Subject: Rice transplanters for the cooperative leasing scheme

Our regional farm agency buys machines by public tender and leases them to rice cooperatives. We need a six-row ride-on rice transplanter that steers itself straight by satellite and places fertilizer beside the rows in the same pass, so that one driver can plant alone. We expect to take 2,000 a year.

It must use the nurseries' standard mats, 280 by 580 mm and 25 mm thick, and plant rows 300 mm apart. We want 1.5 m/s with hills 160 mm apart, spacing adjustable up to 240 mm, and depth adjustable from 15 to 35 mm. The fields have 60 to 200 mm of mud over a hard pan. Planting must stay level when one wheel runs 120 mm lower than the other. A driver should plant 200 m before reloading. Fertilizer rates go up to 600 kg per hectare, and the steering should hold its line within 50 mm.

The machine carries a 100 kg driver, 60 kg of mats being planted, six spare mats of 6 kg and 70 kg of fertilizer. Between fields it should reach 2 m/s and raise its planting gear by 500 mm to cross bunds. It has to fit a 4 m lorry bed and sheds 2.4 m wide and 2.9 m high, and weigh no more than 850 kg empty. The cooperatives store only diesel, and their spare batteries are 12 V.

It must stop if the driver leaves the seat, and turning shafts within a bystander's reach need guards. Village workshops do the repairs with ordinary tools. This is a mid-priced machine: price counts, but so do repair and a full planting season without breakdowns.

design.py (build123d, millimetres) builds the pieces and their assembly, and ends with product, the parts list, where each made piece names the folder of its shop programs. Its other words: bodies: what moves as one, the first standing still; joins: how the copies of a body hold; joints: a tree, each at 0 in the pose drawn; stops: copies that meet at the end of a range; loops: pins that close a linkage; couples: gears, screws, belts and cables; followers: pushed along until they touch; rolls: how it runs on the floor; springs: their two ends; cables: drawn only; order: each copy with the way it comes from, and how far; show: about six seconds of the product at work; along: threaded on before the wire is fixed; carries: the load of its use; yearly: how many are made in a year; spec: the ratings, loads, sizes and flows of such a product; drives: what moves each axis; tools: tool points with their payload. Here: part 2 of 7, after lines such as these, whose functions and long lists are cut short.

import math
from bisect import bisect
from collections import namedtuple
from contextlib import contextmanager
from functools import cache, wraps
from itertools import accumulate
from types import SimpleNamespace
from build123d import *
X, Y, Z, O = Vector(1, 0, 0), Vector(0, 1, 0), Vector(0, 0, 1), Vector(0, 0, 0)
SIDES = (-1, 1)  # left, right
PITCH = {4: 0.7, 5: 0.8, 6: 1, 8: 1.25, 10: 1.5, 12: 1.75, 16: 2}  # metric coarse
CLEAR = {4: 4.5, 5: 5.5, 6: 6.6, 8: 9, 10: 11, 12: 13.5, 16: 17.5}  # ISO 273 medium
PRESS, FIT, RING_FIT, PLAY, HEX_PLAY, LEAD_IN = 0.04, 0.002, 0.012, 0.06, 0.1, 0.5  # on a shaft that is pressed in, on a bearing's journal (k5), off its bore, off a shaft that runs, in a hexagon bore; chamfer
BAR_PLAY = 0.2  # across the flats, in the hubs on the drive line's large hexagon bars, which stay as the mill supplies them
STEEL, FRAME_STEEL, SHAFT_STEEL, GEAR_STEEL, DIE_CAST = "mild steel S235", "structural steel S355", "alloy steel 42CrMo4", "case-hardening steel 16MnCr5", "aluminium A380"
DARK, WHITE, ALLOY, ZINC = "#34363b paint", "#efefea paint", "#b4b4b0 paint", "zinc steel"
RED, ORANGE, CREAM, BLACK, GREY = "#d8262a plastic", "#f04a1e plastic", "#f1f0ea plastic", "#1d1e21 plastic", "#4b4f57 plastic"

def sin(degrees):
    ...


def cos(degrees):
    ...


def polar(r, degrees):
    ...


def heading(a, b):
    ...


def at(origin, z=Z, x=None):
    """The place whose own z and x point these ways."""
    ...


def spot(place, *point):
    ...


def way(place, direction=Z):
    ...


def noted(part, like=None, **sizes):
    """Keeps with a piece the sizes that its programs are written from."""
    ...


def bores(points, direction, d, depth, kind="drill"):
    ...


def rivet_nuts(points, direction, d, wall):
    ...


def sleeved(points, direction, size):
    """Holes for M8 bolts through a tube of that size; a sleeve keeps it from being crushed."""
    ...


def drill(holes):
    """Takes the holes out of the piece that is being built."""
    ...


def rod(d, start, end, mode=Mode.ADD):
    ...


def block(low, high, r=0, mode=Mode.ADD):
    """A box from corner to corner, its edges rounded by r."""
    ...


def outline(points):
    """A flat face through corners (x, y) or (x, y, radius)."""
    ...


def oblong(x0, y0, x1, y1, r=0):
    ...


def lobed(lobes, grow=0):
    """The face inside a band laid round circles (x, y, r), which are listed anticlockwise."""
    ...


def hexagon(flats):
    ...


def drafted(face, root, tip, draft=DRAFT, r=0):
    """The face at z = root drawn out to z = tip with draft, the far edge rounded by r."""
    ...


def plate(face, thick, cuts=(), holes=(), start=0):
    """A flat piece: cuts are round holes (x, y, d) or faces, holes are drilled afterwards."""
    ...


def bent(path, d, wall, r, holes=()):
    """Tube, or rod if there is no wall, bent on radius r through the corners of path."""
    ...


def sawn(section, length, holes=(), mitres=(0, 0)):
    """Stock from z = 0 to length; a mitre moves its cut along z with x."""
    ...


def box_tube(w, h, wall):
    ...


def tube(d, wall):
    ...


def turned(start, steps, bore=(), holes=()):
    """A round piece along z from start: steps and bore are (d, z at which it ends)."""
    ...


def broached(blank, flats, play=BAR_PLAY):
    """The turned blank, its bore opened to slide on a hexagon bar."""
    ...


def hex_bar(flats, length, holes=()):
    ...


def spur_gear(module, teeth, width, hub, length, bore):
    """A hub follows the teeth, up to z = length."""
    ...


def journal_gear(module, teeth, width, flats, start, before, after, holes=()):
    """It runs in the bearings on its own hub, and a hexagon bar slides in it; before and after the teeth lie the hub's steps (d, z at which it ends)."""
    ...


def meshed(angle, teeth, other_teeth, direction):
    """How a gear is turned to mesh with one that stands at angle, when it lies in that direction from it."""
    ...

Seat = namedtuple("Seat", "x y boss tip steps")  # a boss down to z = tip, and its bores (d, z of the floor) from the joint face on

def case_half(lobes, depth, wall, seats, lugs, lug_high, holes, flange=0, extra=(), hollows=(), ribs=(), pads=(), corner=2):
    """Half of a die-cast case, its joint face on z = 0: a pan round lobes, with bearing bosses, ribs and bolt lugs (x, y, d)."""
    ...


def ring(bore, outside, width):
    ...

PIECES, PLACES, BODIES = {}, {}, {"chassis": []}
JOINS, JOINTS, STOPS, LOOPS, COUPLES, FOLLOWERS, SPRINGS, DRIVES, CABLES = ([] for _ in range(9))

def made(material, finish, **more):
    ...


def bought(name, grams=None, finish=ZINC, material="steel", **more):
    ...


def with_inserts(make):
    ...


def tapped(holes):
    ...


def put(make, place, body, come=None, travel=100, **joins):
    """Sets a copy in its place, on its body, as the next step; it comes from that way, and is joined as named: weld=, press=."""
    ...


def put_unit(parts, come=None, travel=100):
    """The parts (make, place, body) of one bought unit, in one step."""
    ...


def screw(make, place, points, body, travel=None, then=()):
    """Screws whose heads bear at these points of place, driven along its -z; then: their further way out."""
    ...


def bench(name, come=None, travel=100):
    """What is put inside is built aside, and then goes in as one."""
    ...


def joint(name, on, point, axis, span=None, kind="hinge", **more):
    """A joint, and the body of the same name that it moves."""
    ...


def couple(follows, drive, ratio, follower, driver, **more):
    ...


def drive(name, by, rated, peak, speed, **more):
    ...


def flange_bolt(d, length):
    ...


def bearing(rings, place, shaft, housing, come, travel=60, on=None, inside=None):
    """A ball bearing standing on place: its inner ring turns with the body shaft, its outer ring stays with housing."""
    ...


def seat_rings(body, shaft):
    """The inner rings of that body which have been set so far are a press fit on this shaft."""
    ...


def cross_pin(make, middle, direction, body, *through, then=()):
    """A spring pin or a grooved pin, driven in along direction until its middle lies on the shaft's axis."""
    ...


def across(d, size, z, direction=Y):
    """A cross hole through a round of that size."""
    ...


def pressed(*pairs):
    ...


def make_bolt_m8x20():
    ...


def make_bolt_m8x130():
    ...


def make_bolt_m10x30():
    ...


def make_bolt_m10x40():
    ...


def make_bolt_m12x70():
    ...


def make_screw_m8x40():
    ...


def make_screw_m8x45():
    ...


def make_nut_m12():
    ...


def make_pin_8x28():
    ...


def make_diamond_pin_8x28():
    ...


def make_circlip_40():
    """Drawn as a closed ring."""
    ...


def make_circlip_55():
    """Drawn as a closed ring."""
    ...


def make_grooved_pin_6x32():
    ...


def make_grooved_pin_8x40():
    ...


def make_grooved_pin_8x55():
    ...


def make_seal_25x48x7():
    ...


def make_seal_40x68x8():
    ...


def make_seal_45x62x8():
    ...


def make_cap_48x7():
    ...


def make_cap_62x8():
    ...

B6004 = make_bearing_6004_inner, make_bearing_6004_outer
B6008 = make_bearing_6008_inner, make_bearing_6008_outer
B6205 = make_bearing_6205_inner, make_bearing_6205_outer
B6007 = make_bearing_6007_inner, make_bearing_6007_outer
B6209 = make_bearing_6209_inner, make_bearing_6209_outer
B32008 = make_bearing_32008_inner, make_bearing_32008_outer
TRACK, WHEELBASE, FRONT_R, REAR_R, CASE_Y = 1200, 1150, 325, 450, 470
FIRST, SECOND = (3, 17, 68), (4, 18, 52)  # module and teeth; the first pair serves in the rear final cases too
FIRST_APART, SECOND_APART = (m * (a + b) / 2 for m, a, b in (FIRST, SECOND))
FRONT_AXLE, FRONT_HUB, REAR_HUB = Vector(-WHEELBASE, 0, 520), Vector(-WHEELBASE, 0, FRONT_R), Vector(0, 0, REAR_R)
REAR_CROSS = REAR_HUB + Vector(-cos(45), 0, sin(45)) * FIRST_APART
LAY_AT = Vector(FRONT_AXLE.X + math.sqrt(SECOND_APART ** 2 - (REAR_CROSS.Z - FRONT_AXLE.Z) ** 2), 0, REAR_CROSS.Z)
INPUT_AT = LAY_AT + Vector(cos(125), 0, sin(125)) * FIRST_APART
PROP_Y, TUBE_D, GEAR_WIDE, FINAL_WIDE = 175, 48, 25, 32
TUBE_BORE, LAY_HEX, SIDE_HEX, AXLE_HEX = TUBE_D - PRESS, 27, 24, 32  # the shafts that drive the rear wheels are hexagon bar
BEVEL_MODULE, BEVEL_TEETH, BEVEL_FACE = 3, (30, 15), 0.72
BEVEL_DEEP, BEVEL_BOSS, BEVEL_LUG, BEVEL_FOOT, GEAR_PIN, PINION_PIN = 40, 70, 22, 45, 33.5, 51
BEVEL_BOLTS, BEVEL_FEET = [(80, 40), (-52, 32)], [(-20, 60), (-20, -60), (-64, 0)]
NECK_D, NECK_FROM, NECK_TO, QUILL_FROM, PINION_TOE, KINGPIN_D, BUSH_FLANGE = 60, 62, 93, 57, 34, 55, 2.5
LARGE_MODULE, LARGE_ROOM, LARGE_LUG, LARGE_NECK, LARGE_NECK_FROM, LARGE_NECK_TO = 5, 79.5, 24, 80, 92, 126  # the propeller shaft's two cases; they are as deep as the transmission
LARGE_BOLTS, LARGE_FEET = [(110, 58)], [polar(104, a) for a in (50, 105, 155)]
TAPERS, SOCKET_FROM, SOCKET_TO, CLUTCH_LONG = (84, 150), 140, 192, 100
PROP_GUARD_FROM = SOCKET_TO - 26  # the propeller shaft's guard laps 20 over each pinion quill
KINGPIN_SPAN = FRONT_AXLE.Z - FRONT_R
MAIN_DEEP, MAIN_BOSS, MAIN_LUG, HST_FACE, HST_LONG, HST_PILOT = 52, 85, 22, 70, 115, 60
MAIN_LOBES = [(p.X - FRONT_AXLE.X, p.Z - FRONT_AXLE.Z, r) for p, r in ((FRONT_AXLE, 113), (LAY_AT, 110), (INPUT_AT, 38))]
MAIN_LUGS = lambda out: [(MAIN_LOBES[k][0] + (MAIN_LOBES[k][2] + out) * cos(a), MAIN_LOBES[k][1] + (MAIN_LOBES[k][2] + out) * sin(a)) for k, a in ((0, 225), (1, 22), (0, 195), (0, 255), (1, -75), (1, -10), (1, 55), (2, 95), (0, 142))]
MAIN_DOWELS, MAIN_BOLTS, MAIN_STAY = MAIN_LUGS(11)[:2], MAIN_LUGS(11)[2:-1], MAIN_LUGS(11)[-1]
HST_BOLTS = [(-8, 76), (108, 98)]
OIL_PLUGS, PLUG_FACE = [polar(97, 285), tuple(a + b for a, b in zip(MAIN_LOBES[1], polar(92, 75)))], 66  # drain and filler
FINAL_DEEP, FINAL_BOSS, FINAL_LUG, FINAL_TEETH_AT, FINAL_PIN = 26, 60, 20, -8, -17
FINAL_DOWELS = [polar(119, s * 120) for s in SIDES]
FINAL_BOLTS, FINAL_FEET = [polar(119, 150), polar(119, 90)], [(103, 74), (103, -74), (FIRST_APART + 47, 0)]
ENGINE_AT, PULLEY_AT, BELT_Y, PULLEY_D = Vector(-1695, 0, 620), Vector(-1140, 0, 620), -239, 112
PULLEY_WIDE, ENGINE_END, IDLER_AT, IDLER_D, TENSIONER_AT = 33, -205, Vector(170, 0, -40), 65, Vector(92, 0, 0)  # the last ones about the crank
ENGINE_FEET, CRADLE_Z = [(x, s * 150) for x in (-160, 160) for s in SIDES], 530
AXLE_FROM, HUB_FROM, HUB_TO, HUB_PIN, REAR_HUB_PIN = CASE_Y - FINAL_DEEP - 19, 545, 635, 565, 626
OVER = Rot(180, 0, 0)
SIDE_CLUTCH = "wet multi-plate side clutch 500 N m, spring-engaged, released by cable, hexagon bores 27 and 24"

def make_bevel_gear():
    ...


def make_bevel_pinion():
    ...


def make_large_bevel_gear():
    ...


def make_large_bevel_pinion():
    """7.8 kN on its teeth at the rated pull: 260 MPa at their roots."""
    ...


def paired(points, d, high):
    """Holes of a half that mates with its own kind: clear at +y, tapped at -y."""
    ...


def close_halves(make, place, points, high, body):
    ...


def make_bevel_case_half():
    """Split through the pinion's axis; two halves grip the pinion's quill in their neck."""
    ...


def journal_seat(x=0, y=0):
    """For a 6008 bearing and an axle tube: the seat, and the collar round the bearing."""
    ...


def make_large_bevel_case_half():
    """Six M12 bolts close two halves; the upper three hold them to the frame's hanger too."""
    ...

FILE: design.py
@made("steel C45", "steel")
def make_quill():
    """The kingpin: the upper case's neck grips its first journal, and the lower case's bush swivels on the second, which is hardened and ground."""
    end, shoulder, clip, journal = KINGPIN_SPAN - QUILL_FROM, KINGPIN_SPAN - NECK_TO - BUSH_FLANGE, KINGPIN_SPAN - NECK_FROM + 1.3, KINGPIN_D - PLAY
    steps = [(68, NECK_FROM - 1.3), (NECK_D, NECK_TO + 0.1), (68, shoulder), (journal, clip), (52, clip + 2.1), (journal, clip + 6.5)]
    blank = turned(QUILL_FROM, steps, [(42, QUILL_FROM + 12), (36, end - 12), (42, clip + 6.5)])
    return noted(blank, blank, ground=journal)


@bought("flanged plain bush 55 x 60 x 33, bronze on steel with grease pockets", 130, "bronze", "bronze")
def make_kingpin_bush():
    """Its flange carries the wheel's load; the case's grease feeds it."""
    with BuildPart() as p:
        add(ring(KINGPIN_D, NECK_D + PRESS, BUSH_FLANGE + NECK_TO - NECK_FROM))
        add(ring(KINGPIN_D, 67.5, BUSH_FLANGE))
    return p.part


@bought("axial face seal 68 x 74, NBR, 10 high and fitted at 9", 8, "black rubber", "rubber NBR")
def make_kingpin_seal():
    return ring(68 - PRESS, 74, KINGPIN_SPAN - 2 * NECK_TO)


@made("steel C45", "steel")
def make_pinion_quill():
    """Holds a large pinion in two taper roller bearings, and its seal."""
    end = SOCKET_TO - 6
    return turned(TAPERS[0], [(86, LARGE_NECK_FROM - 1.7), (LARGE_NECK, LARGE_NECK_TO + 0.1), (86, LARGE_NECK_TO + 8), (78, end)], [(68, TAPERS[0] + 19), (60, TAPERS[1]), (68, end)])


@made("steel C45", "steel")
def make_gear_sleeve():
    """From the large bevel gear's toe to the second bearing."""
    toe, end = round(make_large_bevel_gear().sizes.toe - 0.2, 1), MAIN_DEEP + 15
    return broached(turned(-toe, [(48, MAIN_DEEP), (40 + FIT, end)], [(LAY_HEX + HEX_PLAY, end)]), LAY_HEX)


@made(STEEL, "steel")
def make_gear_spacer():
    return sawn(tube(30, 2.4), round(BEVEL_DEEP + make_bevel_gear().sizes.toe - 0.2, 1))


def bar(d, start, end, *pins):
    """Bright bar with chamfered ends, and cross holes (d, z) or (d, z, direction)."""
    return turned(start, [(d, end)], holes=[h for pin_d, *where in pins for h in across(pin_d, d, *where)])


@made(SHAFT_STEEL, "steel")
def make_kingpin_shaft():
    return bar(20, PINION_TOE, KINGPIN_SPAN - PINION_TOE, (6, PINION_PIN), (6, KINGPIN_SPAN - PINION_PIN))


@made(SHAFT_STEEL, "blackened steel")
def make_propeller_shaft():
    """It floats in the two pinions' sockets."""
    return hex_bar(SIDE_HEX, REAR_CROSS.X - LAY_AT.X - 2 * SOCKET_FROM - 4)


@made("HDPE", BLACK)
def make_propeller_guard():
    """Stretched onto both pinion quills, it stands still round the propeller shaft."""
    return sawn(tube(84, 3 + 1.25 * PRESS), round(REAR_CROSS.X - LAY_AT.X - 2 * PROP_GUARD_FROM, 1))


@made(SHAFT_STEEL, "steel")
def make_half_shaft():
    return bar(25, 12, CASE_Y + BEVEL_DEEP + 15, (8, CASE_Y - GEAR_PIN))


@made(SHAFT_STEEL, "steel")
def make_front_stub_axle():
    return bar(25, CASE_Y - BEVEL_DEEP - 15, HUB_TO, (8, CASE_Y + GEAR_PIN), (8, HUB_PIN))


@made(SHAFT_STEEL, "steel")
def make_lay_shaft():
    return hex_bar(LAY_HEX, PROP_Y + 2 * (MAIN_BOSS - 8.5))


@made(SHAFT_STEEL, "steel")
def make_rear_cross_shaft():
    """From one side clutch to the other."""
    return hex_bar(LAY_HEX, 2 * (MAIN_DEEP + 14.5) + CLUTCH_LONG)


def side_shaft(s):
    return hex_bar(SIDE_HEX, CASE_Y + FINAL_BOSS - 8.5 - (s * PROP_Y + MAIN_DEEP + 16.5 + CLUTCH_LONG / 2))


@made(SHAFT_STEEL, "steel")
def make_left_side_shaft():
    return side_shaft(-1)


@made(SHAFT_STEEL, "steel")
def make_right_side_shaft():
    return side_shaft(1)


@bought(SIDE_CLUTCH, 1500, "cast iron", "cast iron")
def make_side_clutch_case():
    """Its spigot goes into the bevel case, and the axle tube into its socket; the release lever lies under the cap on -x."""
    with BuildPart() as p:
        add(turned(0, [(TUBE_D, 18), (110, 83), (59, CLUTCH_LONG + 3)], [(36, 22), (98, 79), (36, CLUTCH_LONG - 15), (TUBE_BORE, CLUTCH_LONG + 3)]))
        block((-72, -14, 36), (-52, 14, 64), 4)
    return p.part


@bought(SIDE_CLUTCH, 2100, "steel")
def make_side_clutch_pack():
    """Drum, plates and hub are drawn engaged, as one body."""
    with BuildPart() as p:
        rod(97.8, Z * 22.1, Z * 78.9)
        for flats, z, way_out in ((LAY_HEX, CLUTCH_LONG / 2 - 0.8, -1), (SIDE_HEX, CLUTCH_LONG / 2 + 0.8, 1)):
            with BuildSketch(Plane.XY.offset(z)):
                add(hexagon(flats + BAR_PLAY))
            extrude(amount=30 * way_out, mode=Mode.SUBTRACT)
    return p.part


@made(SHAFT_STEEL, ZINC)
def make_rear_axle():
    """It ends flush with the wheel's hub, so that no bare end turns beside the machine; its two pins only keep it endwise."""
    return hex_bar(AXLE_HEX, HUB_TO - AXLE_FROM, [h for y in (CASE_Y + FINAL_PIN, REAR_HUB_PIN) for h in across(8, AXLE_HEX, y - AXLE_FROM)])


def pinned_gear(module, teeth, hub, length, bore, pin_d, pin_at, wide=GEAR_WIDE):
    gear, holes = spur_gear(module, teeth, wide, hub, length, bore), across(pin_d, hub, pin_at)
    with BuildPart() as p:
        add(gear)
        drill(holes)
    return noted(p.part, gear, holes=holes)


@made(GEAR_STEEL, "steel")
def make_first_pinion():
    return pinned_gear(*FIRST[:2], 40, 2 * FINAL_DEEP - 5.5, 25, 8, FINAL_DEEP + 9)


@made(GEAR_STEEL, "steel")
def make_first_wheel():
    gear = journal_gear(*FIRST[::2], GEAR_WIDE, LAY_HEX, -17, [(40 + FIT, -2), (48, 0)], [(48, 52.8)])
    return noted(gear, gear, ground=40 + FIT)


def final_gear(teeth, flats, hub, journal, inner, outer, holes=()):
    """Its hub fills the final case's width."""
    low, high = -FINAL_DEEP - FINAL_TEETH_AT, FINAL_DEEP - FINAL_TEETH_AT
    gear = journal_gear(FIRST[0], teeth, FINAL_WIDE, flats, low - inner, [(journal + FIT, low), (hub, 0)], [(hub, high), (journal + FIT, high + outer)], holes)
    return noted(gear, gear, ground=journal + FIT)


@made(GEAR_STEEL, "steel")
def make_final_pinion():
    return final_gear(FIRST[1], SIDE_HEX, 42, 35, 14, 14)


@made(GEAR_STEEL, "steel")
def make_rear_final_wheel():
    return final_gear(FIRST[2], AXLE_HEX, 56, 45, 19, 32, across(8, 56, FINAL_PIN - FINAL_TEETH_AT))


@made(GEAR_STEEL, "steel")
def make_second_pinion():
    gear = journal_gear(*SECOND[:2], GEAR_WIDE, LAY_HEX, 0, [], [(48, MAIN_DEEP - 3), (40 + FIT, MAIN_DEEP + 12)])
    return noted(gear, gear, ground=40 + FIT)


@made(GEAR_STEEL, "steel")
def make_differential_wheel():
    return spur_gear(*SECOND[::2], GEAR_WIDE, 110, GEAR_WIDE + 8, 90)


@bought("bevel differential with lock, 900 N m, hubs 40, bores 25", 2600, "cast iron")
def make_differential():
    """Drawn as one body, as if locked; the half shafts' splines are drawn as press fits."""
    blank = turned(-MAIN_DEEP - 15, [(40 + FIT, -MAIN_DEEP), (48, -7), (100, 3), (90.1, 48), (48, MAIN_DEEP), (40 + FIT, MAIN_DEEP + 15)])
    with BuildPart() as p:
        add(blank)
        for s in SIDES:
            rod(25 - PRESS, Z * (s * 12), Z * (s * 70), Mode.SUBTRACT)
    return p.part


def main_case(hand):
    """The transmission's left half (hand -1) or right half, about the differential's axis; the case is the hydraulic oil's tank too, and shares its oil with the propeller shaft's front case."""
    v = lambda points: [(p[0], hand * p[1], *p[2:]) for p in points]
    lay, first = (lobe[:2] for lobe in MAIN_LOBES[1:])
    seats, extra = map(list, zip(journal_seat(), journal_seat(*v([lay])[0])))
    extra += [drafted(lobed([(*a, 8.5), (*b, 8.5)]), 0, 0.5 - MAIN_LUG) for a, b in zip(v(MAIN_LUGS(11)), v(MAIN_LUGS(1)))]
    holes = bores(v(MAIN_BOLTS), -Z, *((CLEAR[8], MAIN_LUG) if hand > 0 else (8, MAIN_LUG, "tap"))) + bores(v([MAIN_STAY]), -Z, CLEAR[8], MAIN_LUG)
    holes += bores(v(MAIN_DOWELS), -Z, 8, MAIN_LUG, "ream")
    if hand < 0:
        seats.append(Seat(*v([first])[0], 70, -HST_FACE, [(HST_PILOT, -HST_FACE)]))
        extra += [drafted(lobed([(*p, 9)]), -MAIN_DEEP, -HST_FACE) for p in v(HST_BOLTS)]
        holes += bores(v([(*p, -MAIN_DEEP) for p in HST_BOLTS]), -Z, 8, HST_FACE - MAIN_DEEP, "tap")
    else:
        extra += [drafted(lobed([(*p, 14)]), -MAIN_DEEP, -PLUG_FACE) for p in OIL_PLUGS]
        holes += bores([(*p, -MAIN_DEEP) for p in OIL_PLUGS], -Z, 12, PLUG_FACE - MAIN_DEEP, "tap")
    ribs = [(*v([polar(38, a), polar(108, a)]), 8) for a in (135, 200, 265)] + [(*v([(lay[0] + x, lay[1] + y) for x, y in (polar(38, a), polar(100, a))]), 8) for a in (-90, -30, 30)]
    return case_half(v(MAIN_LOBES)[::hand], MAIN_DEEP, 4.5, seats, v([(*p, 18) for p in MAIN_LUGS(11)]), MAIN_LUG, holes, flange=7, extra=extra, ribs=ribs)


@made(DIE_CAST, ALLOY)
def make_left_transmission_case():
    return main_case(-1)


@made(DIE_CAST, ALLOY)
def make_right_transmission_case():
    return main_case(1)


@bought("hex screw plug M12 x 12 with bonded seal", 38, threads=[{"male": True, "d": 12, "pitch": PITCH[12], "from": [0, 0, -1], "to": [0, 0, -12]}])
def make_oil_plug():
    return flange_bolt(12, 12)


@made(DIE_CAST, ALLOY)
def make_final_case_half():
    """Final, bevel, chain and rotary cases are packed with semi-fluid grease when they are closed."""
    seats = [Seat(0, 0, 72, 2 - FINAL_BOSS, [(85, -FINAL_DEEP - 19), (62, 2 - FINAL_BOSS)]), Seat(FIRST_APART, 0, 59, -FINAL_BOSS, [(62, -FINAL_DEEP - 14), (TUBE_BORE, -FINAL_BOSS)])]
    extra = [drafted(lobed([(x, 0, r)]), -FINAL_DEEP, -FINAL_DEEP - high, r=3) for x, r, high in ((0, 48, 23.5), (FIRST_APART, 36.5, 18.5))]
    extra += [drafted(lobed([(*foot, 9.5)]), 0, -BEVEL_FOOT, 1) for foot in FINAL_FEET]
    extra += [drafted(lobed([(x, y, 8.5), (0.92 * x, 0.84 * y, 8.5)]), 0, -FINAL_DEEP - 2, 1) for x, y in FINAL_FEET]
    lugs = [(x, s * y, 18) for x, y in FINAL_BOLTS for s in SIDES] + [(*p, 18) for p in FINAL_DOWELS]
    holes = paired(FINAL_BOLTS, 8, FINAL_LUG) + bores(FINAL_FEET, -Z, CLEAR[8], BEVEL_FOOT) + bores(FINAL_DOWELS, -Z, 8, FINAL_LUG, "ream")
    return case_half([(0, 0, 108), (FIRST_APART, 0, 36)], FINAL_DEEP, 4.5, seats, lugs, FINAL_LUG, holes, flange=6, extra=extra,
                     ribs=[(polar(46, a), polar(102, a), 10) for a in (60, 120, 180, 240, 300)])


def axle_tube(start, end):
    """Its ends are ground to their press fit."""
    blank, seat = sawn(tube(48.3, 3.2), end - start - 1), 18.5
    ends = [(0, seat), (blank.sizes.length - seat, blank.sizes.length)]
    with BuildPart() as p:
        add(blank)
        add([ring(TUBE_D, 50, seat).moved(Pos(0, 0, z)) for z, _ in ends], mode=Mode.SUBTRACT)
    return noted(p.part, blank, ends=ends)


@made(STEEL, DARK)
def make_front_axle_tube():
    return axle_tube(MAIN_DEEP + 15, CASE_Y - BEVEL_DEEP - 15)


@made(STEEL, DARK)
def make_lay_shaft_tube():
    return axle_tube(MAIN_DEEP + 15, PROP_Y - MAIN_DEEP - 15)


@made(STEEL, DARK)
def make_left_rear_tube():
    return axle_tube(MAIN_DEEP + CLUTCH_LONG + 0.5 - PROP_Y, CASE_Y - FINAL_DEEP - 14)


@made(STEEL, DARK)
def make_right_rear_tube():
    return axle_tube(MAIN_DEEP + CLUTCH_LONG + 0.5 + PROP_Y, CASE_Y - FINAL_DEEP - 14)


HST = "hydrostatic transmission 18 cc with 4:1 output stage, servo swash plate, wet disc brake whose lever first centres the swash plate, 11 cc gear pump with strainer, and breather"
BRAKE_AT, BRAKE_LEVER, BRAKE_STOP = Vector(-1160, -HST_FACE - HST_LONG, 660), 40, -1225  # the lever's pivot; where the cable's sheath ends
TENSIONER = "automatic belt tensioner with pulley 65 x 33, 300 N in the slack run"
ENGINE = "three-cylinder diesel power pack 0.9 l, 18 kW at 3200 rpm, with radiator, 4 kW oil cooler, starter, 12 V 40 A alternator and silencer"
EXHAUST_AT, EXHAUST_SCREWS = Vector(-138, -95, 186), [(0, s * 32) for s in SIDES]  # the silencer's flange, about the crank
ENGINE_THREADS = bores([(*f, -64) for f in ENGINE_FEET], Z, 10, 12) + bores([TENSIONER_AT + Y * ENGINE_END], Y, 10, 20) + bores([EXHAUST_AT + p for p in EXHAUST_SCREWS], Z, 8, 14)


@bought(HST, 13500, "cast iron", "cast iron")
def make_hydrostatic_unit():
    """Drawn about the differential's axis: x to the rear, y up, z out of the transmission's left side."""
    out, inlet = ((p.X - FRONT_AXLE.X, p.Z - FRONT_AXLE.Z) for p in (INPUT_AT, PULLEY_AT))
    brake, stop = (BRAKE_AT.X - FRONT_AXLE.X, BRAKE_AT.Z - FRONT_AXLE.Z), BRAKE_STOP - FRONT_AXLE.X
    with BuildPart() as p:
        extrude(oblong(-35, 56, 130, 178, 28), HST_LONG - 30)
        extrude(oblong(-30, 62, 124, 165, 24), HST_LONG)
        rod(HST_PILOT - PLAY, (*out, 0), (*out, -10))
        rod(70, (75, 135, HST_LONG), (75, 135, HST_LONG + 35))
        rod(22, (95, 170, 40), (95, 196, 40))  # breather
        block((stop - 6, brake[1] - BRAKE_LEVER - 9, HST_LONG - 6), (-20, brake[1] - BRAKE_LEVER + 9, HST_LONG))
        block((stop - 6, brake[1] - BRAKE_LEVER - 9, HST_LONG - 6), (stop, brake[1] - BRAKE_LEVER + 9, HST_LONG + 16))
        rod(6, (stop - 6, brake[1] - BRAKE_LEVER, HST_LONG + 8), (stop, brake[1] - BRAKE_LEVER, HST_LONG + 8), Mode.SUBTRACT)
        add(turned(HST_LONG - 20, [(18.1, HST_LONG - 14), (14.1, HST_LONG + 1)]).moved(Pos(*brake)), mode=Mode.SUBTRACT)
        rod(25.1, (*out, -10), (*out, 20), Mode.SUBTRACT)
        rod(20.1, (*inlet, HST_LONG - 30), (*inlet, HST_LONG), Mode.SUBTRACT)
        drill(bores(HST_BOLTS, Z, CLEAR[8], HST_LONG))
    return p.part


@bought(HST, 320, "steel")
def make_hydrostatic_output():
    return bar(25, -16.9, 68, (8, 57))


@bought(HST, 230, "steel")
def make_hydrostatic_input():
    return bar(20, -29.9, 70)


@bought(HST, 70, "steel")
def make_brake_lever():
    with BuildPart() as p:
        add(turned(-19.9, [(18, -14.1), (14, 6)]))
        with BuildSketch(Plane.XY.offset(5)):
            add(lobed([(0, 0, 10), (0, -BRAKE_LEVER, 6)]))
        extrude(amount=6)
    return p.part


@bought(ENGINE, 84000, "#5b6067 paint", "cast iron", threads=tapped(ENGINE_THREADS))
def make_engine():
    """About the crank, which lies along y."""
    with BuildPart() as p:
        block((-110, -165, -140), (110, 165, 60), 25)
        block((-85, -160, 40), (85, 160, 310), 12)
        block((-60, -150, 300), (60, 150, 385), 22)
        rod(230, Y * ENGINE_END, Y * -160)
        rod(105, (135, 20, 170), (135, 160, 170))  # alternator
        rod(80, (125, -170, 90), (125, -20, 90))  # starter
        rod(115, (-135, -160, 250), (-135, 130, 250))  # silencer
        rod(120, (130, -160, 320), (130, 90, 320))  # air cleaner
        rod(240, (0, 155, 260), (0, 195, 260))  # fan shroud
        block((-135, 190, 115), (140, 238, 395), 6)  # radiator
        block((-100, 236, 130), (80, 258, 260), 4)  # oil cooler
        block(EXHAUST_AT - (19, 44, 0), EXHAUST_AT + (19, 44, 30))
        rod(28, EXHAUST_AT, EXHAUST_AT + Z * 40, Mode.SUBTRACT)
        for s in SIDES:
            block((-185, s * 150 - 22, -64), (185, s * 150 + 22, -52))
        drill(ENGINE_THREADS)
        rod(20.1, Y * ENGINE_END, Y * (ENGINE_END + 30), Mode.SUBTRACT)
    return p.part


@bought(ENGINE, 180, "steel")
def make_crankshaft_end():
    return bar(20, -29.9, 50)


@made("stainless steel 304", "stainless steel")
def make_tail_pipe():
    """It leads the exhaust out of the cowl, down and ahead."""
    return bent([O, Z * -190, (-36, 0, -245)], 32, 1.5, 64)


@made("stainless steel 304", "stainless steel")
def make_tail_pipe_flange():
    return plate(oblong(-21, -44, 21, 44, 12), 6, [(0, 0, 32.2), *((*p, CLEAR[8]) for p in EXHAUST_SCREWS)], start=-6)


@bought("rubber engine mount 45 x 22, bonded to a steel sleeve of bore 11", 80, "black rubber", "rubber NR")
def make_engine_mount():
    return ring(11, 45, 22)


@bought("ribbed pulley 8PK 112 with taper bush, bore 20", 1900, "cast iron", "cast iron")
def make_pulley():
    """The ribs of pulleys and belt are left out."""
    return turned(-PULLEY_WIDE / 2, [(PULLEY_D, PULLEY_WIDE / 2)], [(20 - PRESS, PULLEY_WIDE / 2)])


@bought("ribbed belt 8PK 1465, 21 kW at 3200 rpm", 240, "black rubber", "rubber")
def make_drive_belt():
    wheels = [(0, 0, PULLEY_D / 2), ((PULLEY_AT - ENGINE_AT).length, 0, PULLEY_D / 2), (IDLER_AT.X, -IDLER_AT.Z, IDLER_D / 2)]
    with BuildPart() as p:
        with BuildSketch():
            add(lobed(wheels, 4.5))
            add(lobed(wheels), mode=Mode.SUBTRACT)
        extrude(amount=14.2, both=True)
    return p.part


@bought(TENSIONER, 620, "aluminium", "aluminium")
def make_tensioner_arm():
    """Drawn about the crank, its spring case on the flywheel housing; the arm's swing is left out."""
    face, idler = ENGINE_END - 14, IDLER_AT + Y * (BELT_Y - ENGINE_AT.Y)
    with BuildPart() as p:
        with BuildSketch(Plane.XZ.offset(-ENGINE_END)):
            add(lobed([(TENSIONER_AT.X, TENSIONER_AT.Z, 24), (IDLER_AT.X, IDLER_AT.Z, 15)]))
        extrude(amount=ENGINE_END - face)
        rod(17, IDLER_AT + Y * face, idler - Y * (PULLEY_WIDE / 2 + 0.2))
        rod(26, idler - Y * (PULLEY_WIDE / 2 + 0.2), idler - Y * (PULLEY_WIDE / 2 + 2))
        rod(26, IDLER_AT + Y * face, idler + Y * (PULLEY_WIDE / 2 + 0.2))
        drill(bores([TENSIONER_AT + Y * face], Y, CLEAR[10], 14))
    return p.part


@bought(TENSIONER, 260, "black plastic", "PA6")
def make_tensioner_pulley():
    return turned(-PULLEY_WIDE / 2, [(IDLER_D, PULLEY_WIDE / 2)], [(17.1, PULLEY_WIDE / 2)])


def bevel_pair(gear_joint, pinion_joint, gear, pinion, gear_way, pinion_way, gear_drives):
    """Couples the two joints; gear_way and pinion_way point from the apex to each."""
    axis = {j["name"]: j["axis"] for j in JOINTS}
    ratio = round(-BEVEL_TEETH[0] / BEVEL_TEETH[1] * axis[gear_joint].dot(gear_way) * axis[pinion_joint].dot(pinion_way), 6)
    couple(pinion_joint, gear_joint, ratio, pinion, gear) if gear_drives else couple(gear_joint, pinion_joint, 1 / ratio, gear, pinion)


def fit_pinion(apex, toward, gear_way, body, shaft):
    pinion = put(make_bevel_pinion, at(apex, toward, -gear_way), body, -toward, 30)
    cross_pin(make_grooved_pin_6x32, apex + toward * PINION_PIN, toward.cross(gear_way), body, pinion, shaft)
    return pinion


def fit_gear(apex, gear_way, toward, body, shaft, come, travel):
    """The gear and its spacer go on the shaft from the side come."""
    parts = [(make_bevel_gear, at(apex, gear_way, toward)), (make_gear_spacer, at(apex - gear_way * (BEVEL_DEEP - 0.1), gear_way))]
    for make, place in parts[::-1 if come.dot(gear_way) > 0 else 1]:
        name = put(make, place, body, come, travel)
        if make is make_bevel_gear:
            gear = name
            cross_pin(make_grooved_pin_8x40, apex + gear_way * GEAR_PIN, toward.cross(gear_way), body, gear, shaft)
    return gear


def bevel_half(apex, side, toward, shaft_body, body, travel, end=None, come=None, **joins):
    """The half on that side of the apex, with its bearing, and the seal or cap in its boss."""
    with bench(f"bevel half {len(PLACES.get(make_bevel_case_half.title, [])) + 1}", come or side, travel):
        half = put(make_bevel_case_half, at(apex, -side, toward), body, **joins)
        bearing(B6205, at(apex + side * BEVEL_DEEP, side), shaft_body, body, -side, 60, inside=half)
        if end:
            put(end, at(apex + side * (BEVEL_BOSS - 8), side), body, side, 20, press=half)
    return half


def fit_quill(apex, toward, shaft_body, body):
    quill = put(make_quill, at(apex, toward), body)
    for z, come in ((QUILL_FROM, -toward), (KINGPIN_SPAN - QUILL_FROM - 12, toward)):
        bearing(B6004, at(apex + toward * z, toward), shaft_body, body, come, 20, inside=quill)
    return quill


def large_half(apex, side, toward, shaft_body, journal, come, travel, cap=False, **joins):
    with bench(f"large bevel half {len(PLACES.get(make_large_bevel_case_half.title, [])) + 1}", come, travel):
        half = put(make_large_bevel_case_half, at(apex, -side, toward), "chassis", **joins)
        inner, _ = bearing(B6008, at(apex + side * MAIN_DEEP, side), shaft_body, "chassis", -side, 70, journal, half)
        if cap:
            put(make_cap_48x7, at(apex + side * (MAIN_BOSS - 8), side), "chassis", side, 20, press=half)
    return half


def large_pinion(apex, toward, gear_way):
    """In its quill; a circlip of chosen thickness sets the bearings' play."""
    body, frame = "propeller shaft", lambda z: at(apex + toward * z, toward, -gear_way)
    pinion = put(make_large_bevel_pinion, frame(0), body)
    with bench(f"pinion quill {len(PLACES[make_large_bevel_pinion.title])}", toward, 120):
        quill = put(make_pinion_quill, frame(0), "chassis")
        for z, come in zip(TAPERS, (-toward, toward)):
            bearing(B32008, frame(z), body, "chassis", come, 45, pinion, quill)
    put(make_circlip_40, frame(TAPERS[1] + 19), body, toward, 30, snap=pinion)
    put(make_seal_40x68x8, frame(SOCKET_TO - 15), "chassis", toward, 20, press=quill)
    return pinion


def close_large(apex, toward):
    close_halves(make_screw_m8x45, at(apex, Y, toward), LARGE_BOLTS, LARGE_LUG, "chassis")
    for x, y in LARGE_FEET:
        foot = apex + toward * x - Z * y
        screw(make_bolt_m12x70, at(foot + Y * LARGE_LUG, Y), [(0, 0)], "chassis")
        put(make_nut_m12, at(foot - Y * LARGE_LUG, -Y), "chassis", -Y, 25)


def front_drive(s, name, differential, case):
    """A half shaft, and the two bevel cases that bring the drive down the kingpin to the wheel."""
    out, top, low = Y * s, FRONT_AXLE + Y * (s * CASE_Y), FRONT_HUB + Y * (s * CASE_Y)
    kingpin, knuckle = joint(f"{name} kingpin shaft", "chassis", top - Z * (QUILL_FROM + 6), Z), joint(f"{name} knuckle", "chassis", low + Z * 80, Z)
    wheel = joint(f"{name} front wheel", knuckle, low + out * 47, -Y)
    with bench(f"{name} front drive", out, 90):
        shaft = put(make_half_shaft, at(FRONT_AXLE, out, Z), "front axle", press=differential)
        gear = fit_gear(top, -out, -Z, "front axle", shaft, out, 110)
        inner = bevel_half(top, -out, -Z, "front axle", "chassis", 470)
        put(make_front_axle_tube, at(FRONT_AXLE + out * (MAIN_DEEP + 15.5), out), "chassis", -out, 420, press=[case, inner])
        with bench(f"{name} kingpin", out, 90):
            quill, swivel = fit_quill(top, -Z, kingpin, "chassis"), lambda z: at(top - Z * z, -Z)
            put(make_kingpin_seal, swivel(NECK_TO), "chassis", -Z, 50, press=quill)
            put(make_kingpin_bush, swivel(KINGPIN_SPAN - NECK_TO - BUSH_FLANGE), knuckle, -Z, 45)
            put(make_circlip_55, swivel(KINGPIN_SPAN - NECK_FROM + 1.3), "chassis", -Z, 10, snap=quill)
            spindle = put(make_kingpin_shaft, at(top, -Z, Y), kingpin, Z, 130)
            upper, lower = fit_pinion(top, -Z, -out, kingpin, spindle), fit_pinion(low, Z, out, kingpin, spindle)
            back = bevel_half(low, -out, Z, wheel, knuckle, 60)
            with bench(f"{name} stub axle", out, 130):
                axle = put(make_front_stub_axle, at(FRONT_HUB, out, Z), wheel)
                final = fit_gear(low, out, Z, wheel, axle, -out, 110)
            bevel_half(low, out, Z, wheel, knuckle, 180, make_seal_25x48x7)
            close_halves(make_screw_m8x40, at(low, Y, Z), BEVEL_BOLTS, BEVEL_LUG, knuckle)
            put(make_cap_48x7, at(low - out * (BEVEL_BOSS - 8), -out), knuckle, -out, 20, press=back)  # until now the anvil has backed the bearing through this bore
        bevel_half(top, out, -Z, "front axle", "chassis", 70, make_cap_48x7)
        close_halves(make_screw_m8x40, at(top, Y, -Z), BEVEL_BOLTS, BEVEL_LUG, "chassis")
    for body, carried in (("front axle", shaft), (kingpin, spindle), (wheel, axle)):
        seat_rings(body, carried)
    bevel_pair("front axle", kingpin, gear, upper, -out, -Z, True)
    bevel_pair(wheel, kingpin, final, lower, out, Z, False)  # the wheel also rolls by half the knuckle's angle
    WHEEL_SHAFTS[wheel] = axle, at(FRONT_HUB, out, Z)


def final_place(s):
    return at(REAR_HUB + Y * (s * CASE_Y), Y * s, REAR_CROSS - REAR_HUB)


def rear_drive(s, name, case):
    """A side clutch on the rear bevel case, its shaft and tube, and the final case with the wheel's axle."""
    out, place, wheel, cross = Y * s, final_place(s), f"{name} rear wheel", "rear cross shaft"
    gear_at = lambda centre, turn: at(centre + out * (CASE_Y + FINAL_TEETH_AT), out, X) * Rot(0, 0, turn)
    turn, frame = meshed(0, *FIRST[1:], 45 * s), at(REAR_CROSS + Y * PROP_Y + out * (MAIN_DEEP + 15.5), out, X)
    clutch, _ = put_unit([(make_side_clutch_case, frame, "chassis"), (make_side_clutch_pack, frame, cross)], out, 70)
    pressed((clutch, case))
    put(make_right_side_shaft if s > 0 else make_left_side_shaft, frame * Pos(0, 0, CLUTCH_LONG / 2 + 1), cross, out, 70)
    pipe = put(make_right_rear_tube if s > 0 else make_left_rear_tube, frame * Pos(0, 0, CLUTCH_LONG - 14.5), "chassis", out, 560, press=clutch)

    def half(frame, which, travel, **joins):
        with bench(f"{name} final case {which} half", out, travel):
            case = put(make_final_case_half, frame, "chassis", **joins)
            bearing(B6007, frame * Pos(FIRST_APART, 0, -FINAL_DEEP) * OVER, cross, "chassis", way(frame), 50, inside=case)
        return case

    inner = half(place, "inner", 120, press=pipe)
    for p in FINAL_DOWELS:
        put(make_pin_8x28, place * Pos(*p, -14), "chassis", out, 20, press=inner)
    pinion = put(make_final_pinion, gear_at(REAR_CROSS, 0), cross, out, 110)
    with bench(f"{name} rear axle", out, 100):  # the wheel takes its bearings under the press, before it goes into the case
        frame = at(REAR_HUB, out, way(gear_at(REAR_HUB, turn), X))
        gear = put(make_rear_final_wheel, gear_at(REAR_HUB, turn), wheel)
        rings = [bearing(B6209, side * Pos(0, 0, -FINAL_DEEP) * OVER, wheel, "chassis", -way(side), 50, gear)[1] for side in (place, place * OVER)]
        axle = put(make_rear_axle, frame * Pos(0, 0, AXLE_FROM), wheel, out, 120)
        cross_pin(make_grooved_pin_8x55, spot(frame, 0, 0, CASE_Y + FINAL_PIN), way(frame, Y), wheel, gear, axle)
    outer = half(place * OVER, "outer", 380)
    pressed(*zip(rings, (inner, outer)))
    close_halves(make_screw_m8x40, place, FINAL_BOLTS, FINAL_LUG, "chassis")
    put(make_cap_62x8, place * Pos(0, 0, 3 - FINAL_BOSS), "chassis", -out, 20, press=inner)  # caps and seal go in last, so that the anvil reaches both shafts until then
    put(make_cap_48x7, place * OVER * Pos(FIRST_APART, 0, 1 - FINAL_BOSS), "chassis", out, 20, press=outer)
    put(make_seal_45x62x8, place * OVER * Pos(0, 0, 3 - FINAL_BOSS), "chassis", out, 330, press=outer)
    ratio = -FIRST[1] / FIRST[2]
    couple(cross, wheel, 1 / ratio, pinion, gear) if s < 0 else couple(wheel, cross, ratio, gear, pinion)
    seat_rings(cross, pinion)
    WHEEL_SHAFTS[wheel] = axle, frame


WHEEL_SHAFTS, HANDS = {}, {-1: "left", 1: "right"}

def drive_line():
    """Transmission, front drives, propeller shaft and rear axle, built up along y on a stand."""
    for name, point, axis in (("left rear wheel", REAR_HUB - Y * CASE_Y, -Y), ("right rear wheel", REAR_HUB + Y * CASE_Y, -Y), ("rear cross shaft", REAR_CROSS + Y * PROP_Y, -Y),
                              ("propeller shaft", LAY_AT + Vector(TAPERS[0] + 10, PROP_Y, 0), X), ("lay shaft", LAY_AT, -Y), ("front axle", FRONT_AXLE, -Y),
                              ("hydrostatic output", INPUT_AT - Y * HST_FACE, -Y), ("hydrostatic input", PULLEY_AT - Y * (HST_FACE + HST_LONG - 15), -Y)):
        joint(name, "chassis", point, axis)
    joint("brake lever", "chassis", BRAKE_AT + Y * 7, Y)
    flat = lambda centre, y, turn=0: at(centre + Y * y, Y, X) * Rot(0, 0, turn)
    angle = lambda a, b: heading((a.X, -a.Z), (b.X, -b.Z))
    face = at(FRONT_AXLE - Y * HST_FACE, -Y, X)
    left = put(make_left_transmission_case, flat(FRONT_AXLE, 0), "chassis")
    input_turn = meshed(0, *FIRST[:0:-1], angle(LAY_AT, INPUT_AT))
    with bench("hydrostatic unit", -Y, 100):
        unit = put_unit([(make_hydrostatic_unit, face, "chassis"), (make_hydrostatic_output, flat(INPUT_AT, -HST_FACE - 3, input_turn), "hydrostatic output"),
                         (make_hydrostatic_input, at(PULLEY_AT - Y * (HST_FACE + HST_LONG), -Y), "hydrostatic input"), (make_brake_lever, at(BRAKE_AT, -Y, X), "brake lever")])
        first = put(make_first_pinion, flat(INPUT_AT, -51, input_turn), "hydrostatic output", Y, 70)
        cross_pin(make_grooved_pin_8x40, INPUT_AT - Y * 16, way(flat(O, 0, input_turn), Y), "hydrostatic output", first, unit[1])
    screw(make_bolt_m8x130, face, [(*p, HST_LONG) for p in HST_BOLTS], "chassis")
    pulley = put(make_pulley, at(PULLEY_AT + Y * BELT_Y, Y), "hydrostatic input", -Y, 40, press=unit[2])  # its taper bush clamps the shaft
    bearing(B6008, flat(LAY_AT, -MAIN_DEEP - 15), "lay shaft", "chassis", Y, 80, inside=left)
    dowels = [FRONT_AXLE + Vector(x, 0, z) for x, z in MAIN_DOWELS]
    for make, centre in zip((make_pin_8x28, make_diamond_pin_8x28), dowels):
        put(make, flat(centre, -14, angle(*dowels)), "chassis", Y, 20, press=left)
    wheel = put(make_first_wheel, flat(LAY_AT, -50), "lay shaft", Y, 90)
    seat_rings("lay shaft", wheel)
    put(make_lay_shaft, flat(LAY_AT, 8.5 - MAIN_BOSS), "lay shaft", Y, 90)
    second = put(make_second_pinion, flat(LAY_AT, 3), "lay shaft", Y, 260)
    with bench("differential", Y, 230):
        differential = put(make_differential, flat(FRONT_AXLE, 0), "front axle")
        crown = put(make_differential_wheel, flat(FRONT_AXLE, 3, meshed(0, *SECOND[1:], angle(LAY_AT, FRONT_AXLE))), "front axle", Y, 80, press=differential)
        rings = [bearing(B6008, at(FRONT_AXLE + Y * (s * MAIN_DEEP), Y * s), "front axle", "chassis", Y * s, 20, differential)[1] for s in SIDES]
    with bench("right transmission case", Y, 270):
        right = put(make_right_transmission_case, flat(FRONT_AXLE, 0) * OVER, "chassis")
        bearing(B6008, flat(LAY_AT, MAIN_DEEP), "lay shaft", "chassis", -Y, 80, second, right)
    pressed(*zip(rings, (left, right)))
    screw(make_screw_m8x40, flat(FRONT_AXLE, MAIN_LUG), [(x, -z) for x, z in MAIN_BOLTS], "chassis")
    put(make_cap_48x7, flat(LAY_AT, 1 - MAIN_BOSS), "chassis", -Y, 12, press=left)
    screw(make_oil_plug, flat(FRONT_AXLE, PLUG_FACE), [(x, -z) for x, z in OIL_PLUGS], "chassis", 14)
    take_off, rear = LAY_AT + Y * PROP_Y, REAR_CROSS + Y * PROP_Y
    pipe = put(make_lay_shaft_tube, flat(LAY_AT, MAIN_DEEP + 15.5), "chassis", Y, 200, press=right)
    large_half(take_off, -Y, X, "lay shaft", None, Y, 180, press=pipe)
    seat_rings("lay shaft", put(make_gear_sleeve, at(take_off, -Y, X), "lay shaft", Y, 160))
    with bench("propeller shaft", Y, 110):
        pinions = [large_pinion(take_off, X, Y)]
        put(make_propeller_shaft, at(take_off + X * (SOCKET_FROM + 2), X, Y), "propeller shaft", X, 60)
        put(make_propeller_guard, at(take_off + X * PROP_GUARD_FROM, X), "chassis", X, 640, press=[f"{make_pinion_quill.title}-{k}" for k in (1, 2)])
        with bench("rear pinion", X, 60):
            pinions.append(large_pinion(rear, -X, -Y))
    front_gear = put(make_large_bevel_gear, at(take_off, Y, X), "lay shaft", Y, 70)
    large_half(take_off, Y, X, "lay shaft", front_gear, Y, 90, True)
    close_large(take_off, X)
    with bench("rear cross shaft", [Y * -14, X * 150]):
        put(make_rear_cross_shaft, at(rear - Y * (make_rear_cross_shaft().sizes.length / 2), Y, X), "rear cross shaft")
        rear_gear = put(make_large_bevel_gear, at(rear, -Y, -X), "rear cross shaft", -Y, 100)
        sleeve = put(make_gear_sleeve, at(rear, Y, X), "rear cross shaft", Y, 160)
    halves = [large_half(rear, Y * s, -X, "rear cross shaft", journal, Y * s, 130) for s, journal in zip(SIDES, (rear_gear, sleeve))]
    close_large(rear, -X)
    couple("hydrostatic output", "lay shaft", -FIRST[2] / FIRST[1], first, wheel)
    couple("front axle", "lay shaft", -SECOND[1] / SECOND[2], crown, second)
    bevel_pair("rear cross shaft", "propeller shaft", rear_gear, pinions[1], -Y, -X, True)
    bevel_pair("lay shaft", "propeller shaft", front_gear, pinions[0], Y, X, False)
    for s, half, case in zip(SIDES, halves, (left, right)):
        rear_drive(s, HANDS[s], half)
        front_drive(s, HANDS[s], differential, case)
    # Past 25 degrees the pitman arm's cable releases the inner side clutch; the couples are those of straight running
    drive("left rear wheel", unit[:2], 2000, 3600, 280)  # both rear wheels: 54 N m x 0.75 x 64, less the front axle's 600; peak at part swash
    return pulley


def engine(driven):
    joint("crankshaft", "chassis", ENGINE_AT - Y * 190, -Y)
    for x, y in ENGINE_FEET:
        put(make_engine_mount, Pos(ENGINE_AT.X + x, y, CRADLE_Z + 4), "chassis", Z, 30)
    with bench("engine", Z, 400):
        unit = put_unit([(make_engine, Pos(ENGINE_AT), "chassis"), (make_crankshaft_end, at(ENGINE_AT + Y * ENGINE_END, -Y), "crankshaft")])
        pulley = put(make_pulley, at(ENGINE_AT + Y * BELT_Y, Y), "crankshaft", -Y, 40, press=unit[1])
        idler = joint("tensioner pulley", "chassis", ENGINE_AT + IDLER_AT + Y * BELT_Y, -Y)
        put_unit([(make_tensioner_arm, Pos(ENGINE_AT), "chassis"), (make_tensioner_pulley, at(ENGINE_AT + IDLER_AT + Y * BELT_Y, Y), idler)], -Y, 40)
        screw(make_bolt_m10x30, at(ENGINE_AT + TENSIONER_AT + Y * (ENGINE_END - 14), -Y), [(0, 0)], "chassis")
        with bench("tail pipe", [Z * -10, X * -100]):
            flange = put(make_tail_pipe_flange, Pos(ENGINE_AT + EXHAUST_AT), "chassis")
            put(make_tail_pipe, Pos(ENGINE_AT + EXHAUST_AT), "chassis", -Z, 20, weld=flange)
        screw(make_bolt_m8x20, Pos(ENGINE_AT + EXHAUST_AT - Z * 6) * OVER, EXHAUST_SCREWS, "chassis")
    screw(make_bolt_m10x40, Pos(ENGINE_AT.X, 0, CRADLE_Z - 4) * OVER, ENGINE_FEET, "chassis")
    belt = put(make_drive_belt, at(ENGINE_AT + Y * BELT_Y, Y, X), "chassis", "wound")
    couple("hydrostatic input", "crankshaft", None, driven, pulley, belt=belt)
    drive("crankshaft", unit, 54, 58, 19200)


# ---------------------------------------------------------------- wheels

RIM_THICK, SPOKE_D, HUB_D = 4, 27, 56
FRONT_WHEEL, REAR_WHEEL = dict(r=FRONT_R, rim=272, wide=40, spokes=5, bore=25, pin=HUB_PIN), dict(r=REAR_R, rim=392, wide=36, spokes=6, bore=AXLE_HEX, pin=REAR_HUB_PIN)


def wheel_hub(bore, pin, **_):
    return turned(HUB_FROM, [(HUB_D, HUB_TO)], [(bore + 0.1, HUB_TO)], holes=across(8, HUB_D, pin))


def wheel_rim(rim, wide, **_):
    return noted(ring(2 * (rim - RIM_THICK), 2 * rim, wide), radius=rim - RIM_THICK / 2, stock={"type": "rect", "w": RIM_THICK, "h": wide, "r": 0})


def wheel_spoke(rim, **_):
    return sawn(tube(SPOKE_D, 2.5), round(math.sqrt((rim - RIM_THICK) ** 2 - (SPOKE_D / 2) ** 2) - HUB_D / 2, 1))


def tyre(r, rim, tread, lugs, reach):
    """A solid ring on its rim, with paddles that stand out to each side in turn."""
    with BuildPart() as p:
        with BuildSketch(Plane.XZ):
            add(outline([(rim + 0.05, -tread / 2 + 3), (rim + 18, -tread / 2, 10), (r, -tread / 5, 8), (r, tread / 5, 8), (rim + 18, tread / 2, 10), (rim + 0.05, tread / 2 - 3)]))
        revolve(axis=Axis.Z)
        for k in range(lugs):
            with BuildSketch(Plane.XZ.rotated((0, 0, 360 * (k + 0.5) / lugs))):
                add(outline([(x, (-1) ** k * z, *c) for x, z, *c in ((rim + 2, 0), (rim + 2, reach * 0.8, 5), (r - 22, reach, 10), (r - 2, reach * 0.45, 6), (r - 2, 0))]))
            extrude(amount=11, both=True)
    return p.part


@made(FRAME_STEEL, ALLOY)
def make_front_hub():
    return wheel_hub(**FRONT_WHEEL)


@made(FRAME_STEEL, ALLOY)
def make_rear_hub():
    return broached(wheel_hub(**REAR_WHEEL), AXLE_HEX)


@made(STEEL, DARK)
def make_front_rim():
    return wheel_rim(**FRONT_WHEEL)


@made(STEEL, DARK)
def make_rear_rim():
    return wheel_rim(**REAR_WHEEL)


@made(STEEL, DARK)
def make_front_spoke():
    return wheel_spoke(**FRONT_WHEEL)


@made(STEEL, DARK)
def make_rear_spoke():
    return wheel_spoke(**REAR_WHEEL)


@made(STEEL, DARK)
def make_wheel_disc():
    """Welded against the spokes, it takes the wheel's side load."""
    return plate(lobed([(0, 0, 165)]), 3, [(0, 0, HUB_D + 0.4), *((*polar(105, 60 * k + 30), 40) for k in range(6))])


@bought("solid lugged paddy tyre 650 x 78", 7400, "black rubber", "rubber NR")
def make_front_tyre():
    return tyre(FRONT_R, FRONT_WHEEL["rim"], 64, 24, 42)


@bought("solid lugged paddy tyre 900 x 50", 11000, "black rubber", "rubber NR")
def make_rear_tyre():
    return tyre(REAR_R, REAR_WHEEL["rim"], 50, 22, 72)


def wheels():
    tyres = []
    for name, (axle, frame) in WHEEL_SHAFTS.items():
        front, out = "front" in name, way(frame)
        sizes, (hub, rim, spoke, rubber) = (FRONT_WHEEL, (make_front_hub, make_front_rim, make_front_spoke, make_front_tyre)) if front else (REAR_WHEEL, (make_rear_hub, make_rear_rim, make_rear_spoke, make_rear_tyre))
        middle = frame * Pos(0, 0, TRACK / 2)
        with bench(name, out, 120 if front else 300):
            centre = put(hub, frame, name)
            spokes = [put(spoke, middle * Rot(0, 0, 360 * k / sizes["spokes"]) * at(X * (HUB_D / 2), X), name, out, 60, weld=centre) for k in range(sizes["spokes"])]
            band = put(rim, middle * Pos(0, 0, -sizes["wide"] / 2), name, out, 50, weld=spokes)
            put(make_wheel_disc, middle * Pos(0, 0, SPOKE_D / 2), name, out, 40, weld=[centre, *spokes])
            tyres.append([name, put(rubber, middle, name, out, 110, glue=band)])  # the tyre maker vulcanises it onto the rim
        cross_pin(make_grooved_pin_8x55, spot(frame, 0, 0, sizes["pin"]), way(frame, Y), name, centre, axle)
    return tyres


# ---------------------------------------------------------------- main frame

RAIL_Y, RAIL_WIDE, RAIL_HIGH, RAIL_TOP, RAIL_FRONT, RAIL_REAR, WALL = 290, 40, 80, 725, -1925, -295, 2.5
RAIL_IN, RAIL_OUT, RAIL_FOOT, ARM_Z = RAIL_Y - RAIL_WIDE / 2, RAIL_Y + RAIL_WIDE / 2, RAIL_TOP - RAIL_HIGH, RAIL_TOP - 20
CROSS_X = {"front": RAIL_FRONT + 20, "steering": -1310, "middle": -786, "rear": RAIL_REAR - 20}
BEARERS_X, STEERING_FACE, STEERING_BOLTS, CLUTCH_CABLES = (-1130, -985), CROSS_X["steering"] - 20 - 16, [(s * 72, z) for s in SIDES for z in (595, 705)], (45, 420)
RACK_X, RACK_Y, RACK_D, STEP_X, STEP_Y = (-1850, -1570), 670, 28, (-1085, -800), 940
DECK_X, DECK_IN = (*RACK_X, -1275), 322
STEP_SCREWS, DECK_SCREWS, FLOOR_SCREWS = (350, 620, 890), (350, 540), (-1175, -920)
HANGER_Y, HANGER_THICK, STAY_THICK, RAIL_WALL, FOOT_THICK = CASE_Y - BEVEL_FOOT, 16, 10, 4, 12
COWL_TILT = 9
COWL = at((-1830, 0, 1055), (-sin(COWL_TILT), 0, cos(COWL_TILT)), X)  # the hood's rim rises to the rear
COWL_HOOPS, COWL_BOLT, HOOP_THICK, SEAT_HOOPS, SEAT_Z, SEAT_BOLT = (20, 225), 667, 4, (-830, -720), 1080, 235
CONSOLE_SCREWS, NOSE_SCREWS = (-1440, -1250), (-130, 130)
FENDER_X, FENDER_Z, FENDER_SCREWS = (-640, CROSS_X["rear"]), 950, (364, 589, 814)
FENDER_Y, METER_AT, MANIFOLD_AT, METER_SCREWS = 859, Vector(-262, 0, 1290), Vector(CROSS_X["rear"] - 50, 0, 1130), [(0, s * 28) for s in SIDES]
HOPPER_X, HOPPER_HALF, HOPPER_FOOT, HOPPER_RAILS = -305, 760, 1383, 135
LINK, LINK_DIP, LINK_APART, LIFT_RANGE, LEVER, CHEEK_Y, CHEEK_THICK = 700, 17, 275, (-8, 55), 150, 138, 8  # the floats reach from 11 above the hard pan upward
HITCH_LOW, ROLL_AT = Vector(450, 0, 480), Vector(494, 0, 553)
LINK_RUN = Vector(cos(LINK_DIP), 0, -sin(LINK_DIP)) * LINK
POST_LOW = HITCH_LOW - LINK_RUN
POST_HIGH, CYLINDER_AT = POST_LOW + Z * LINK_APART, Vector(CROSS_X["middle"], -80, 790)
CARDAN_FRONT = Vector(-290, 0, ROLL_AT.Z - LINK_RUN.Z)
MOTOR_FACE, MOTOR_BOLTS = CROSS_X["rear"] - 28, [(s * 45, 14) for s in SIDES]
GUARD_FOOT, GUARD_BOLTS = CARDAN_FRONT.Z - RAIL_TOP, [(s * 52, 23) for s in SIDES]  # a guard hood stands this far under its universal joint; its bolts, sideways and away from the shaft
TRAY_PLATE, TRAY_PLATE_TOP = (-695, -475), RAIL_TOP - 7
BATTERY_AT, VALVE_AT, CONTROL_AT = (Vector(-585, y, TRAY_PLATE_TOP) for y in (175, -200, 15))
TANK_SCREWS, VALVE_SCREWS, CONTROL_SCREWS, BATTERY_SCREWS = [(x, y) for x in (-675, -495) for y in (-150, -60)], [(0, s * 55) for s in SIDES], [(s * 88, 0) for s in SIDES], [(s * 102, 0) for s in SIDES]
SQUARE, HEAVY = box_tube(40, 40, WALL), box_tube(RAIL_HIGH, RAIL_WIDE, 5)


def side_on(y, z=0):
    """For a plate that is drawn in x and z; its thickness runs from y toward -y."""
    return at((0, y, z), -Y, X)


def standing(s, inner, thick):
    """side_on, for a plate that begins at inner from the middle on side s."""
    return side_on(s * inner + thick * (s > 0))


def cowl_bolt(u, z):
    """Where a cowl hoop's leg passes the height z, in the cowl's own frame."""
    return (z - spot(COWL, u, 0, 0).Z) / cos(COWL_TILT)


@with_inserts
@made(FRAME_STEEL, DARK)
def make_frame_rail():
    """Lies along z from its front end; x is up."""
    top = [x - RAIL_FRONT for x in (*CONSOLE_SCREWS, *FLOOR_SCREWS)]
    through = [(spot(COWL, u, 0, cowl_bolt(u, z)).X, z) for u in COWL_HOOPS for z in [COWL_BOLT]]
    holes = rivet_nuts([(RAIL_HIGH / 2, 0, z) for z in top], -X, 6, RAIL_WALL) + sleeved([(z - RAIL_FOOT - RAIL_HIGH / 2, RAIL_WIDE / 2, x - RAIL_FRONT) for x, z in through], -Y, RAIL_WIDE)
    return sawn(box_tube(RAIL_HIGH, RAIL_WIDE, RAIL_WALL), RAIL_REAR - RAIL_FRONT, holes)


def square(length, top=(), through=()):
    """Square tube with M6 rivet nuts in its +x wall, and sleeves for M8 bolts along y."""
    return sawn(SQUARE, length, rivet_nuts([(20, 0, z) for z in top], -X, 6, WALL) + sleeved([(0, 20, z) for z in through], -Y, 40))


def cross_member(*bolts):
    return square(2 * RAIL_IN, [RAIL_IN + y for y in NOSE_SCREWS], [RAIL_IN + y for y in bolts])


@with_inserts
@made(STEEL, DARK)
def make_front_cross_member():
    return cross_member(0)


@with_inserts
@made(STEEL, DARK)
def make_steering_cross_member():
    return sawn(box_tube(40, 40, RAIL_WALL), 2 * RAIL_IN, rivet_nuts([(20, 0, RAIL_IN + y) for y in NOSE_SCREWS], -X, 6, RAIL_WALL))


@with_inserts
@made(STEEL, DARK)
def make_light_cross_member():
    return cross_member()


@made(FRAME_STEEL, DARK)
def make_heavy_cross_member():
    return sawn(HEAVY, 2 * RAIL_IN)


@with_inserts
@made(FRAME_STEEL, DARK)
def make_rear_cross_member():
    """The front guard hood stands on it"""
    threads = [(RAIL_HIGH / 2, CARDAN_FRONT.X - out - CROSS_X["rear"], RAIL_IN + y) for y, out in GUARD_BOLTS]
    return sawn(HEAVY, 2 * RAIL_IN, rivet_nuts(threads, -X, 6, HEAVY["wall"]))


@made(STEEL, DARK)
def make_floor_bearer():
    return sawn(box_tube(20, 40, WALL), 2 * RAIL_IN)


@made(FRAME_STEEL, DARK)
def make_floor_cross_member():
    return sawn(box_tube(40, 40, RAIL_WALL), 2 * RAIL_IN)


@made(FRAME_STEEL, DARK)
def make_steering_plate():
    """Four M12 bolts hold the steering gear on it; the sheaths of the side clutches' cables end in its legs."""
    y, z = CLUTCH_CABLES
    half = [(92, RAIL_TOP, 4), (92, 575, 15), (y + 11, 560, 10), (y + 11, z - 11, 10), (y - 11, z - 11, 10), (y - 11, 575, 15)]
    holes = bores([(*p, HANGER_THICK) for p in STEERING_BOLTS], -Z, 12, HANGER_THICK, "tap") + bores([(s * y, z, HANGER_THICK) for s in SIDES], -Z, CLEAR[6], HANGER_THICK)
    return plate(outline([(s * u, *rest) for s in SIDES for u, *rest in half[::-s]]), HANGER_THICK, [oblong(-48, 608, 48, 672, 15)], holes)


@with_inserts
@made(STEEL, DARK)
def make_rack_outrigger():
    return square(RACK_Y - RACK_D / 2 - FOOT_THICK - RAIL_OUT, [y - RAIL_OUT for y in DECK_SCREWS])


@made(FRAME_STEEL, DARK)
def make_rack_foot():
    return plate(oblong(-25, -125, 25, 20, 6), FOOT_THICK, holes=bores([(0, z, FOOT_THICK) for z in (-35, -105)], -Z, 8, FOOT_THICK, "tap"))


@with_inserts
@made(STEEL, DARK)
def make_step_outrigger():
    return square(STEP_Y - 15 - RAIL_OUT, [y - RAIL_OUT for y in STEP_SCREWS])


@made(STEEL, WHITE)
def make_boarding_step():
    half, drop = (STEP_X[1] - STEP_X[0]) / 2, 265
    return bent([(-half, 0, 0), (-half, 0, -drop), (half, 0, -drop), (half, 0, 0)], 22, 2, 45)


@made(FRAME_STEEL, DARK)
def make_hanger_stub():
    return sawn(box_tube(RAIL_HIGH, RAIL_WIDE, RAIL_WALL), HANGER_Y - HANGER_THICK - RAIL_OUT)


def hanger(points, threads, thick=HANGER_THICK):
    return plate(outline(points), thick, holes=bores([(*p, thick) for p in threads], -Z, 8, thick, "tap"))


@made(FRAME_STEEL, DARK)
def make_front_hanger():
    x, z = FRONT_AXLE.X, FRONT_AXLE.Z
    half = [(30, RAIL_TOP, 3), (78, z + 60, 30), (78, z, 12), (36, z, 3), (36, z + 36, 34)]
    return hanger([(x + s * u, *rest) for s in SIDES for u, *rest in half[::s]], [(x + v, z - u) for u, v in BEVEL_FEET])


@made(FRAME_STEEL, DARK)
def make_rear_hanger():
    feet = [spot(final_place(1), *f) for f in FINAL_FEET]
    points = [(RAIL_REAR - 55, RAIL_TOP, 3), (RAIL_REAR - 55, RAIL_FOOT - 20, 20), (-145, 452, 12), (-108, 452, 12), (-108, 490, 6), (-128, 510, 10), (-128, 548, 15), (-98, 578, 15),
              (-58, 578, 8), (-35, 556, 8), (-2, 556, 12), (-2, 605, 20), (-240, 662, 30), (RAIL_REAR + 20, RAIL_TOP, 10)]
    return hanger(points, [(f.X, f.Z) for f in feet])


def bevel_hanger(centre, toward, points):
    """It stands astride a large bevel case, and takes its torque."""
    feet = [(centre.X + toward * x, centre.Z + y, HANGER_THICK) for x, y in LARGE_FEET]
    return plate(outline(points), HANGER_THICK, [(centre.X, centre.Z, 2 * LARGE_ROOM + 17)], bores(feet, -Z, 12, HANGER_THICK, "tap"))


@made(FRAME_STEEL, DARK)
def make_take_off_hanger():
    x, z, member, top = LAY_AT.X, LAY_AT.Z, BEARERS_X[1], RAIL_TOP - 10
    notch = [(member - 20, top), (member - 20, RAIL_TOP - 40), (member + 20, RAIL_TOP - 40), (member + 20, top)]
    return bevel_hanger(LAY_AT, 1, [(x - 112, z + 26, 4), (x - 112, z + 60, 15), (x - 40, top, 10), *notch, (x + 72, top, 10), (x + 90, z + 80, 15), (x + 80, z + 58, 4), (x, z + 20)])
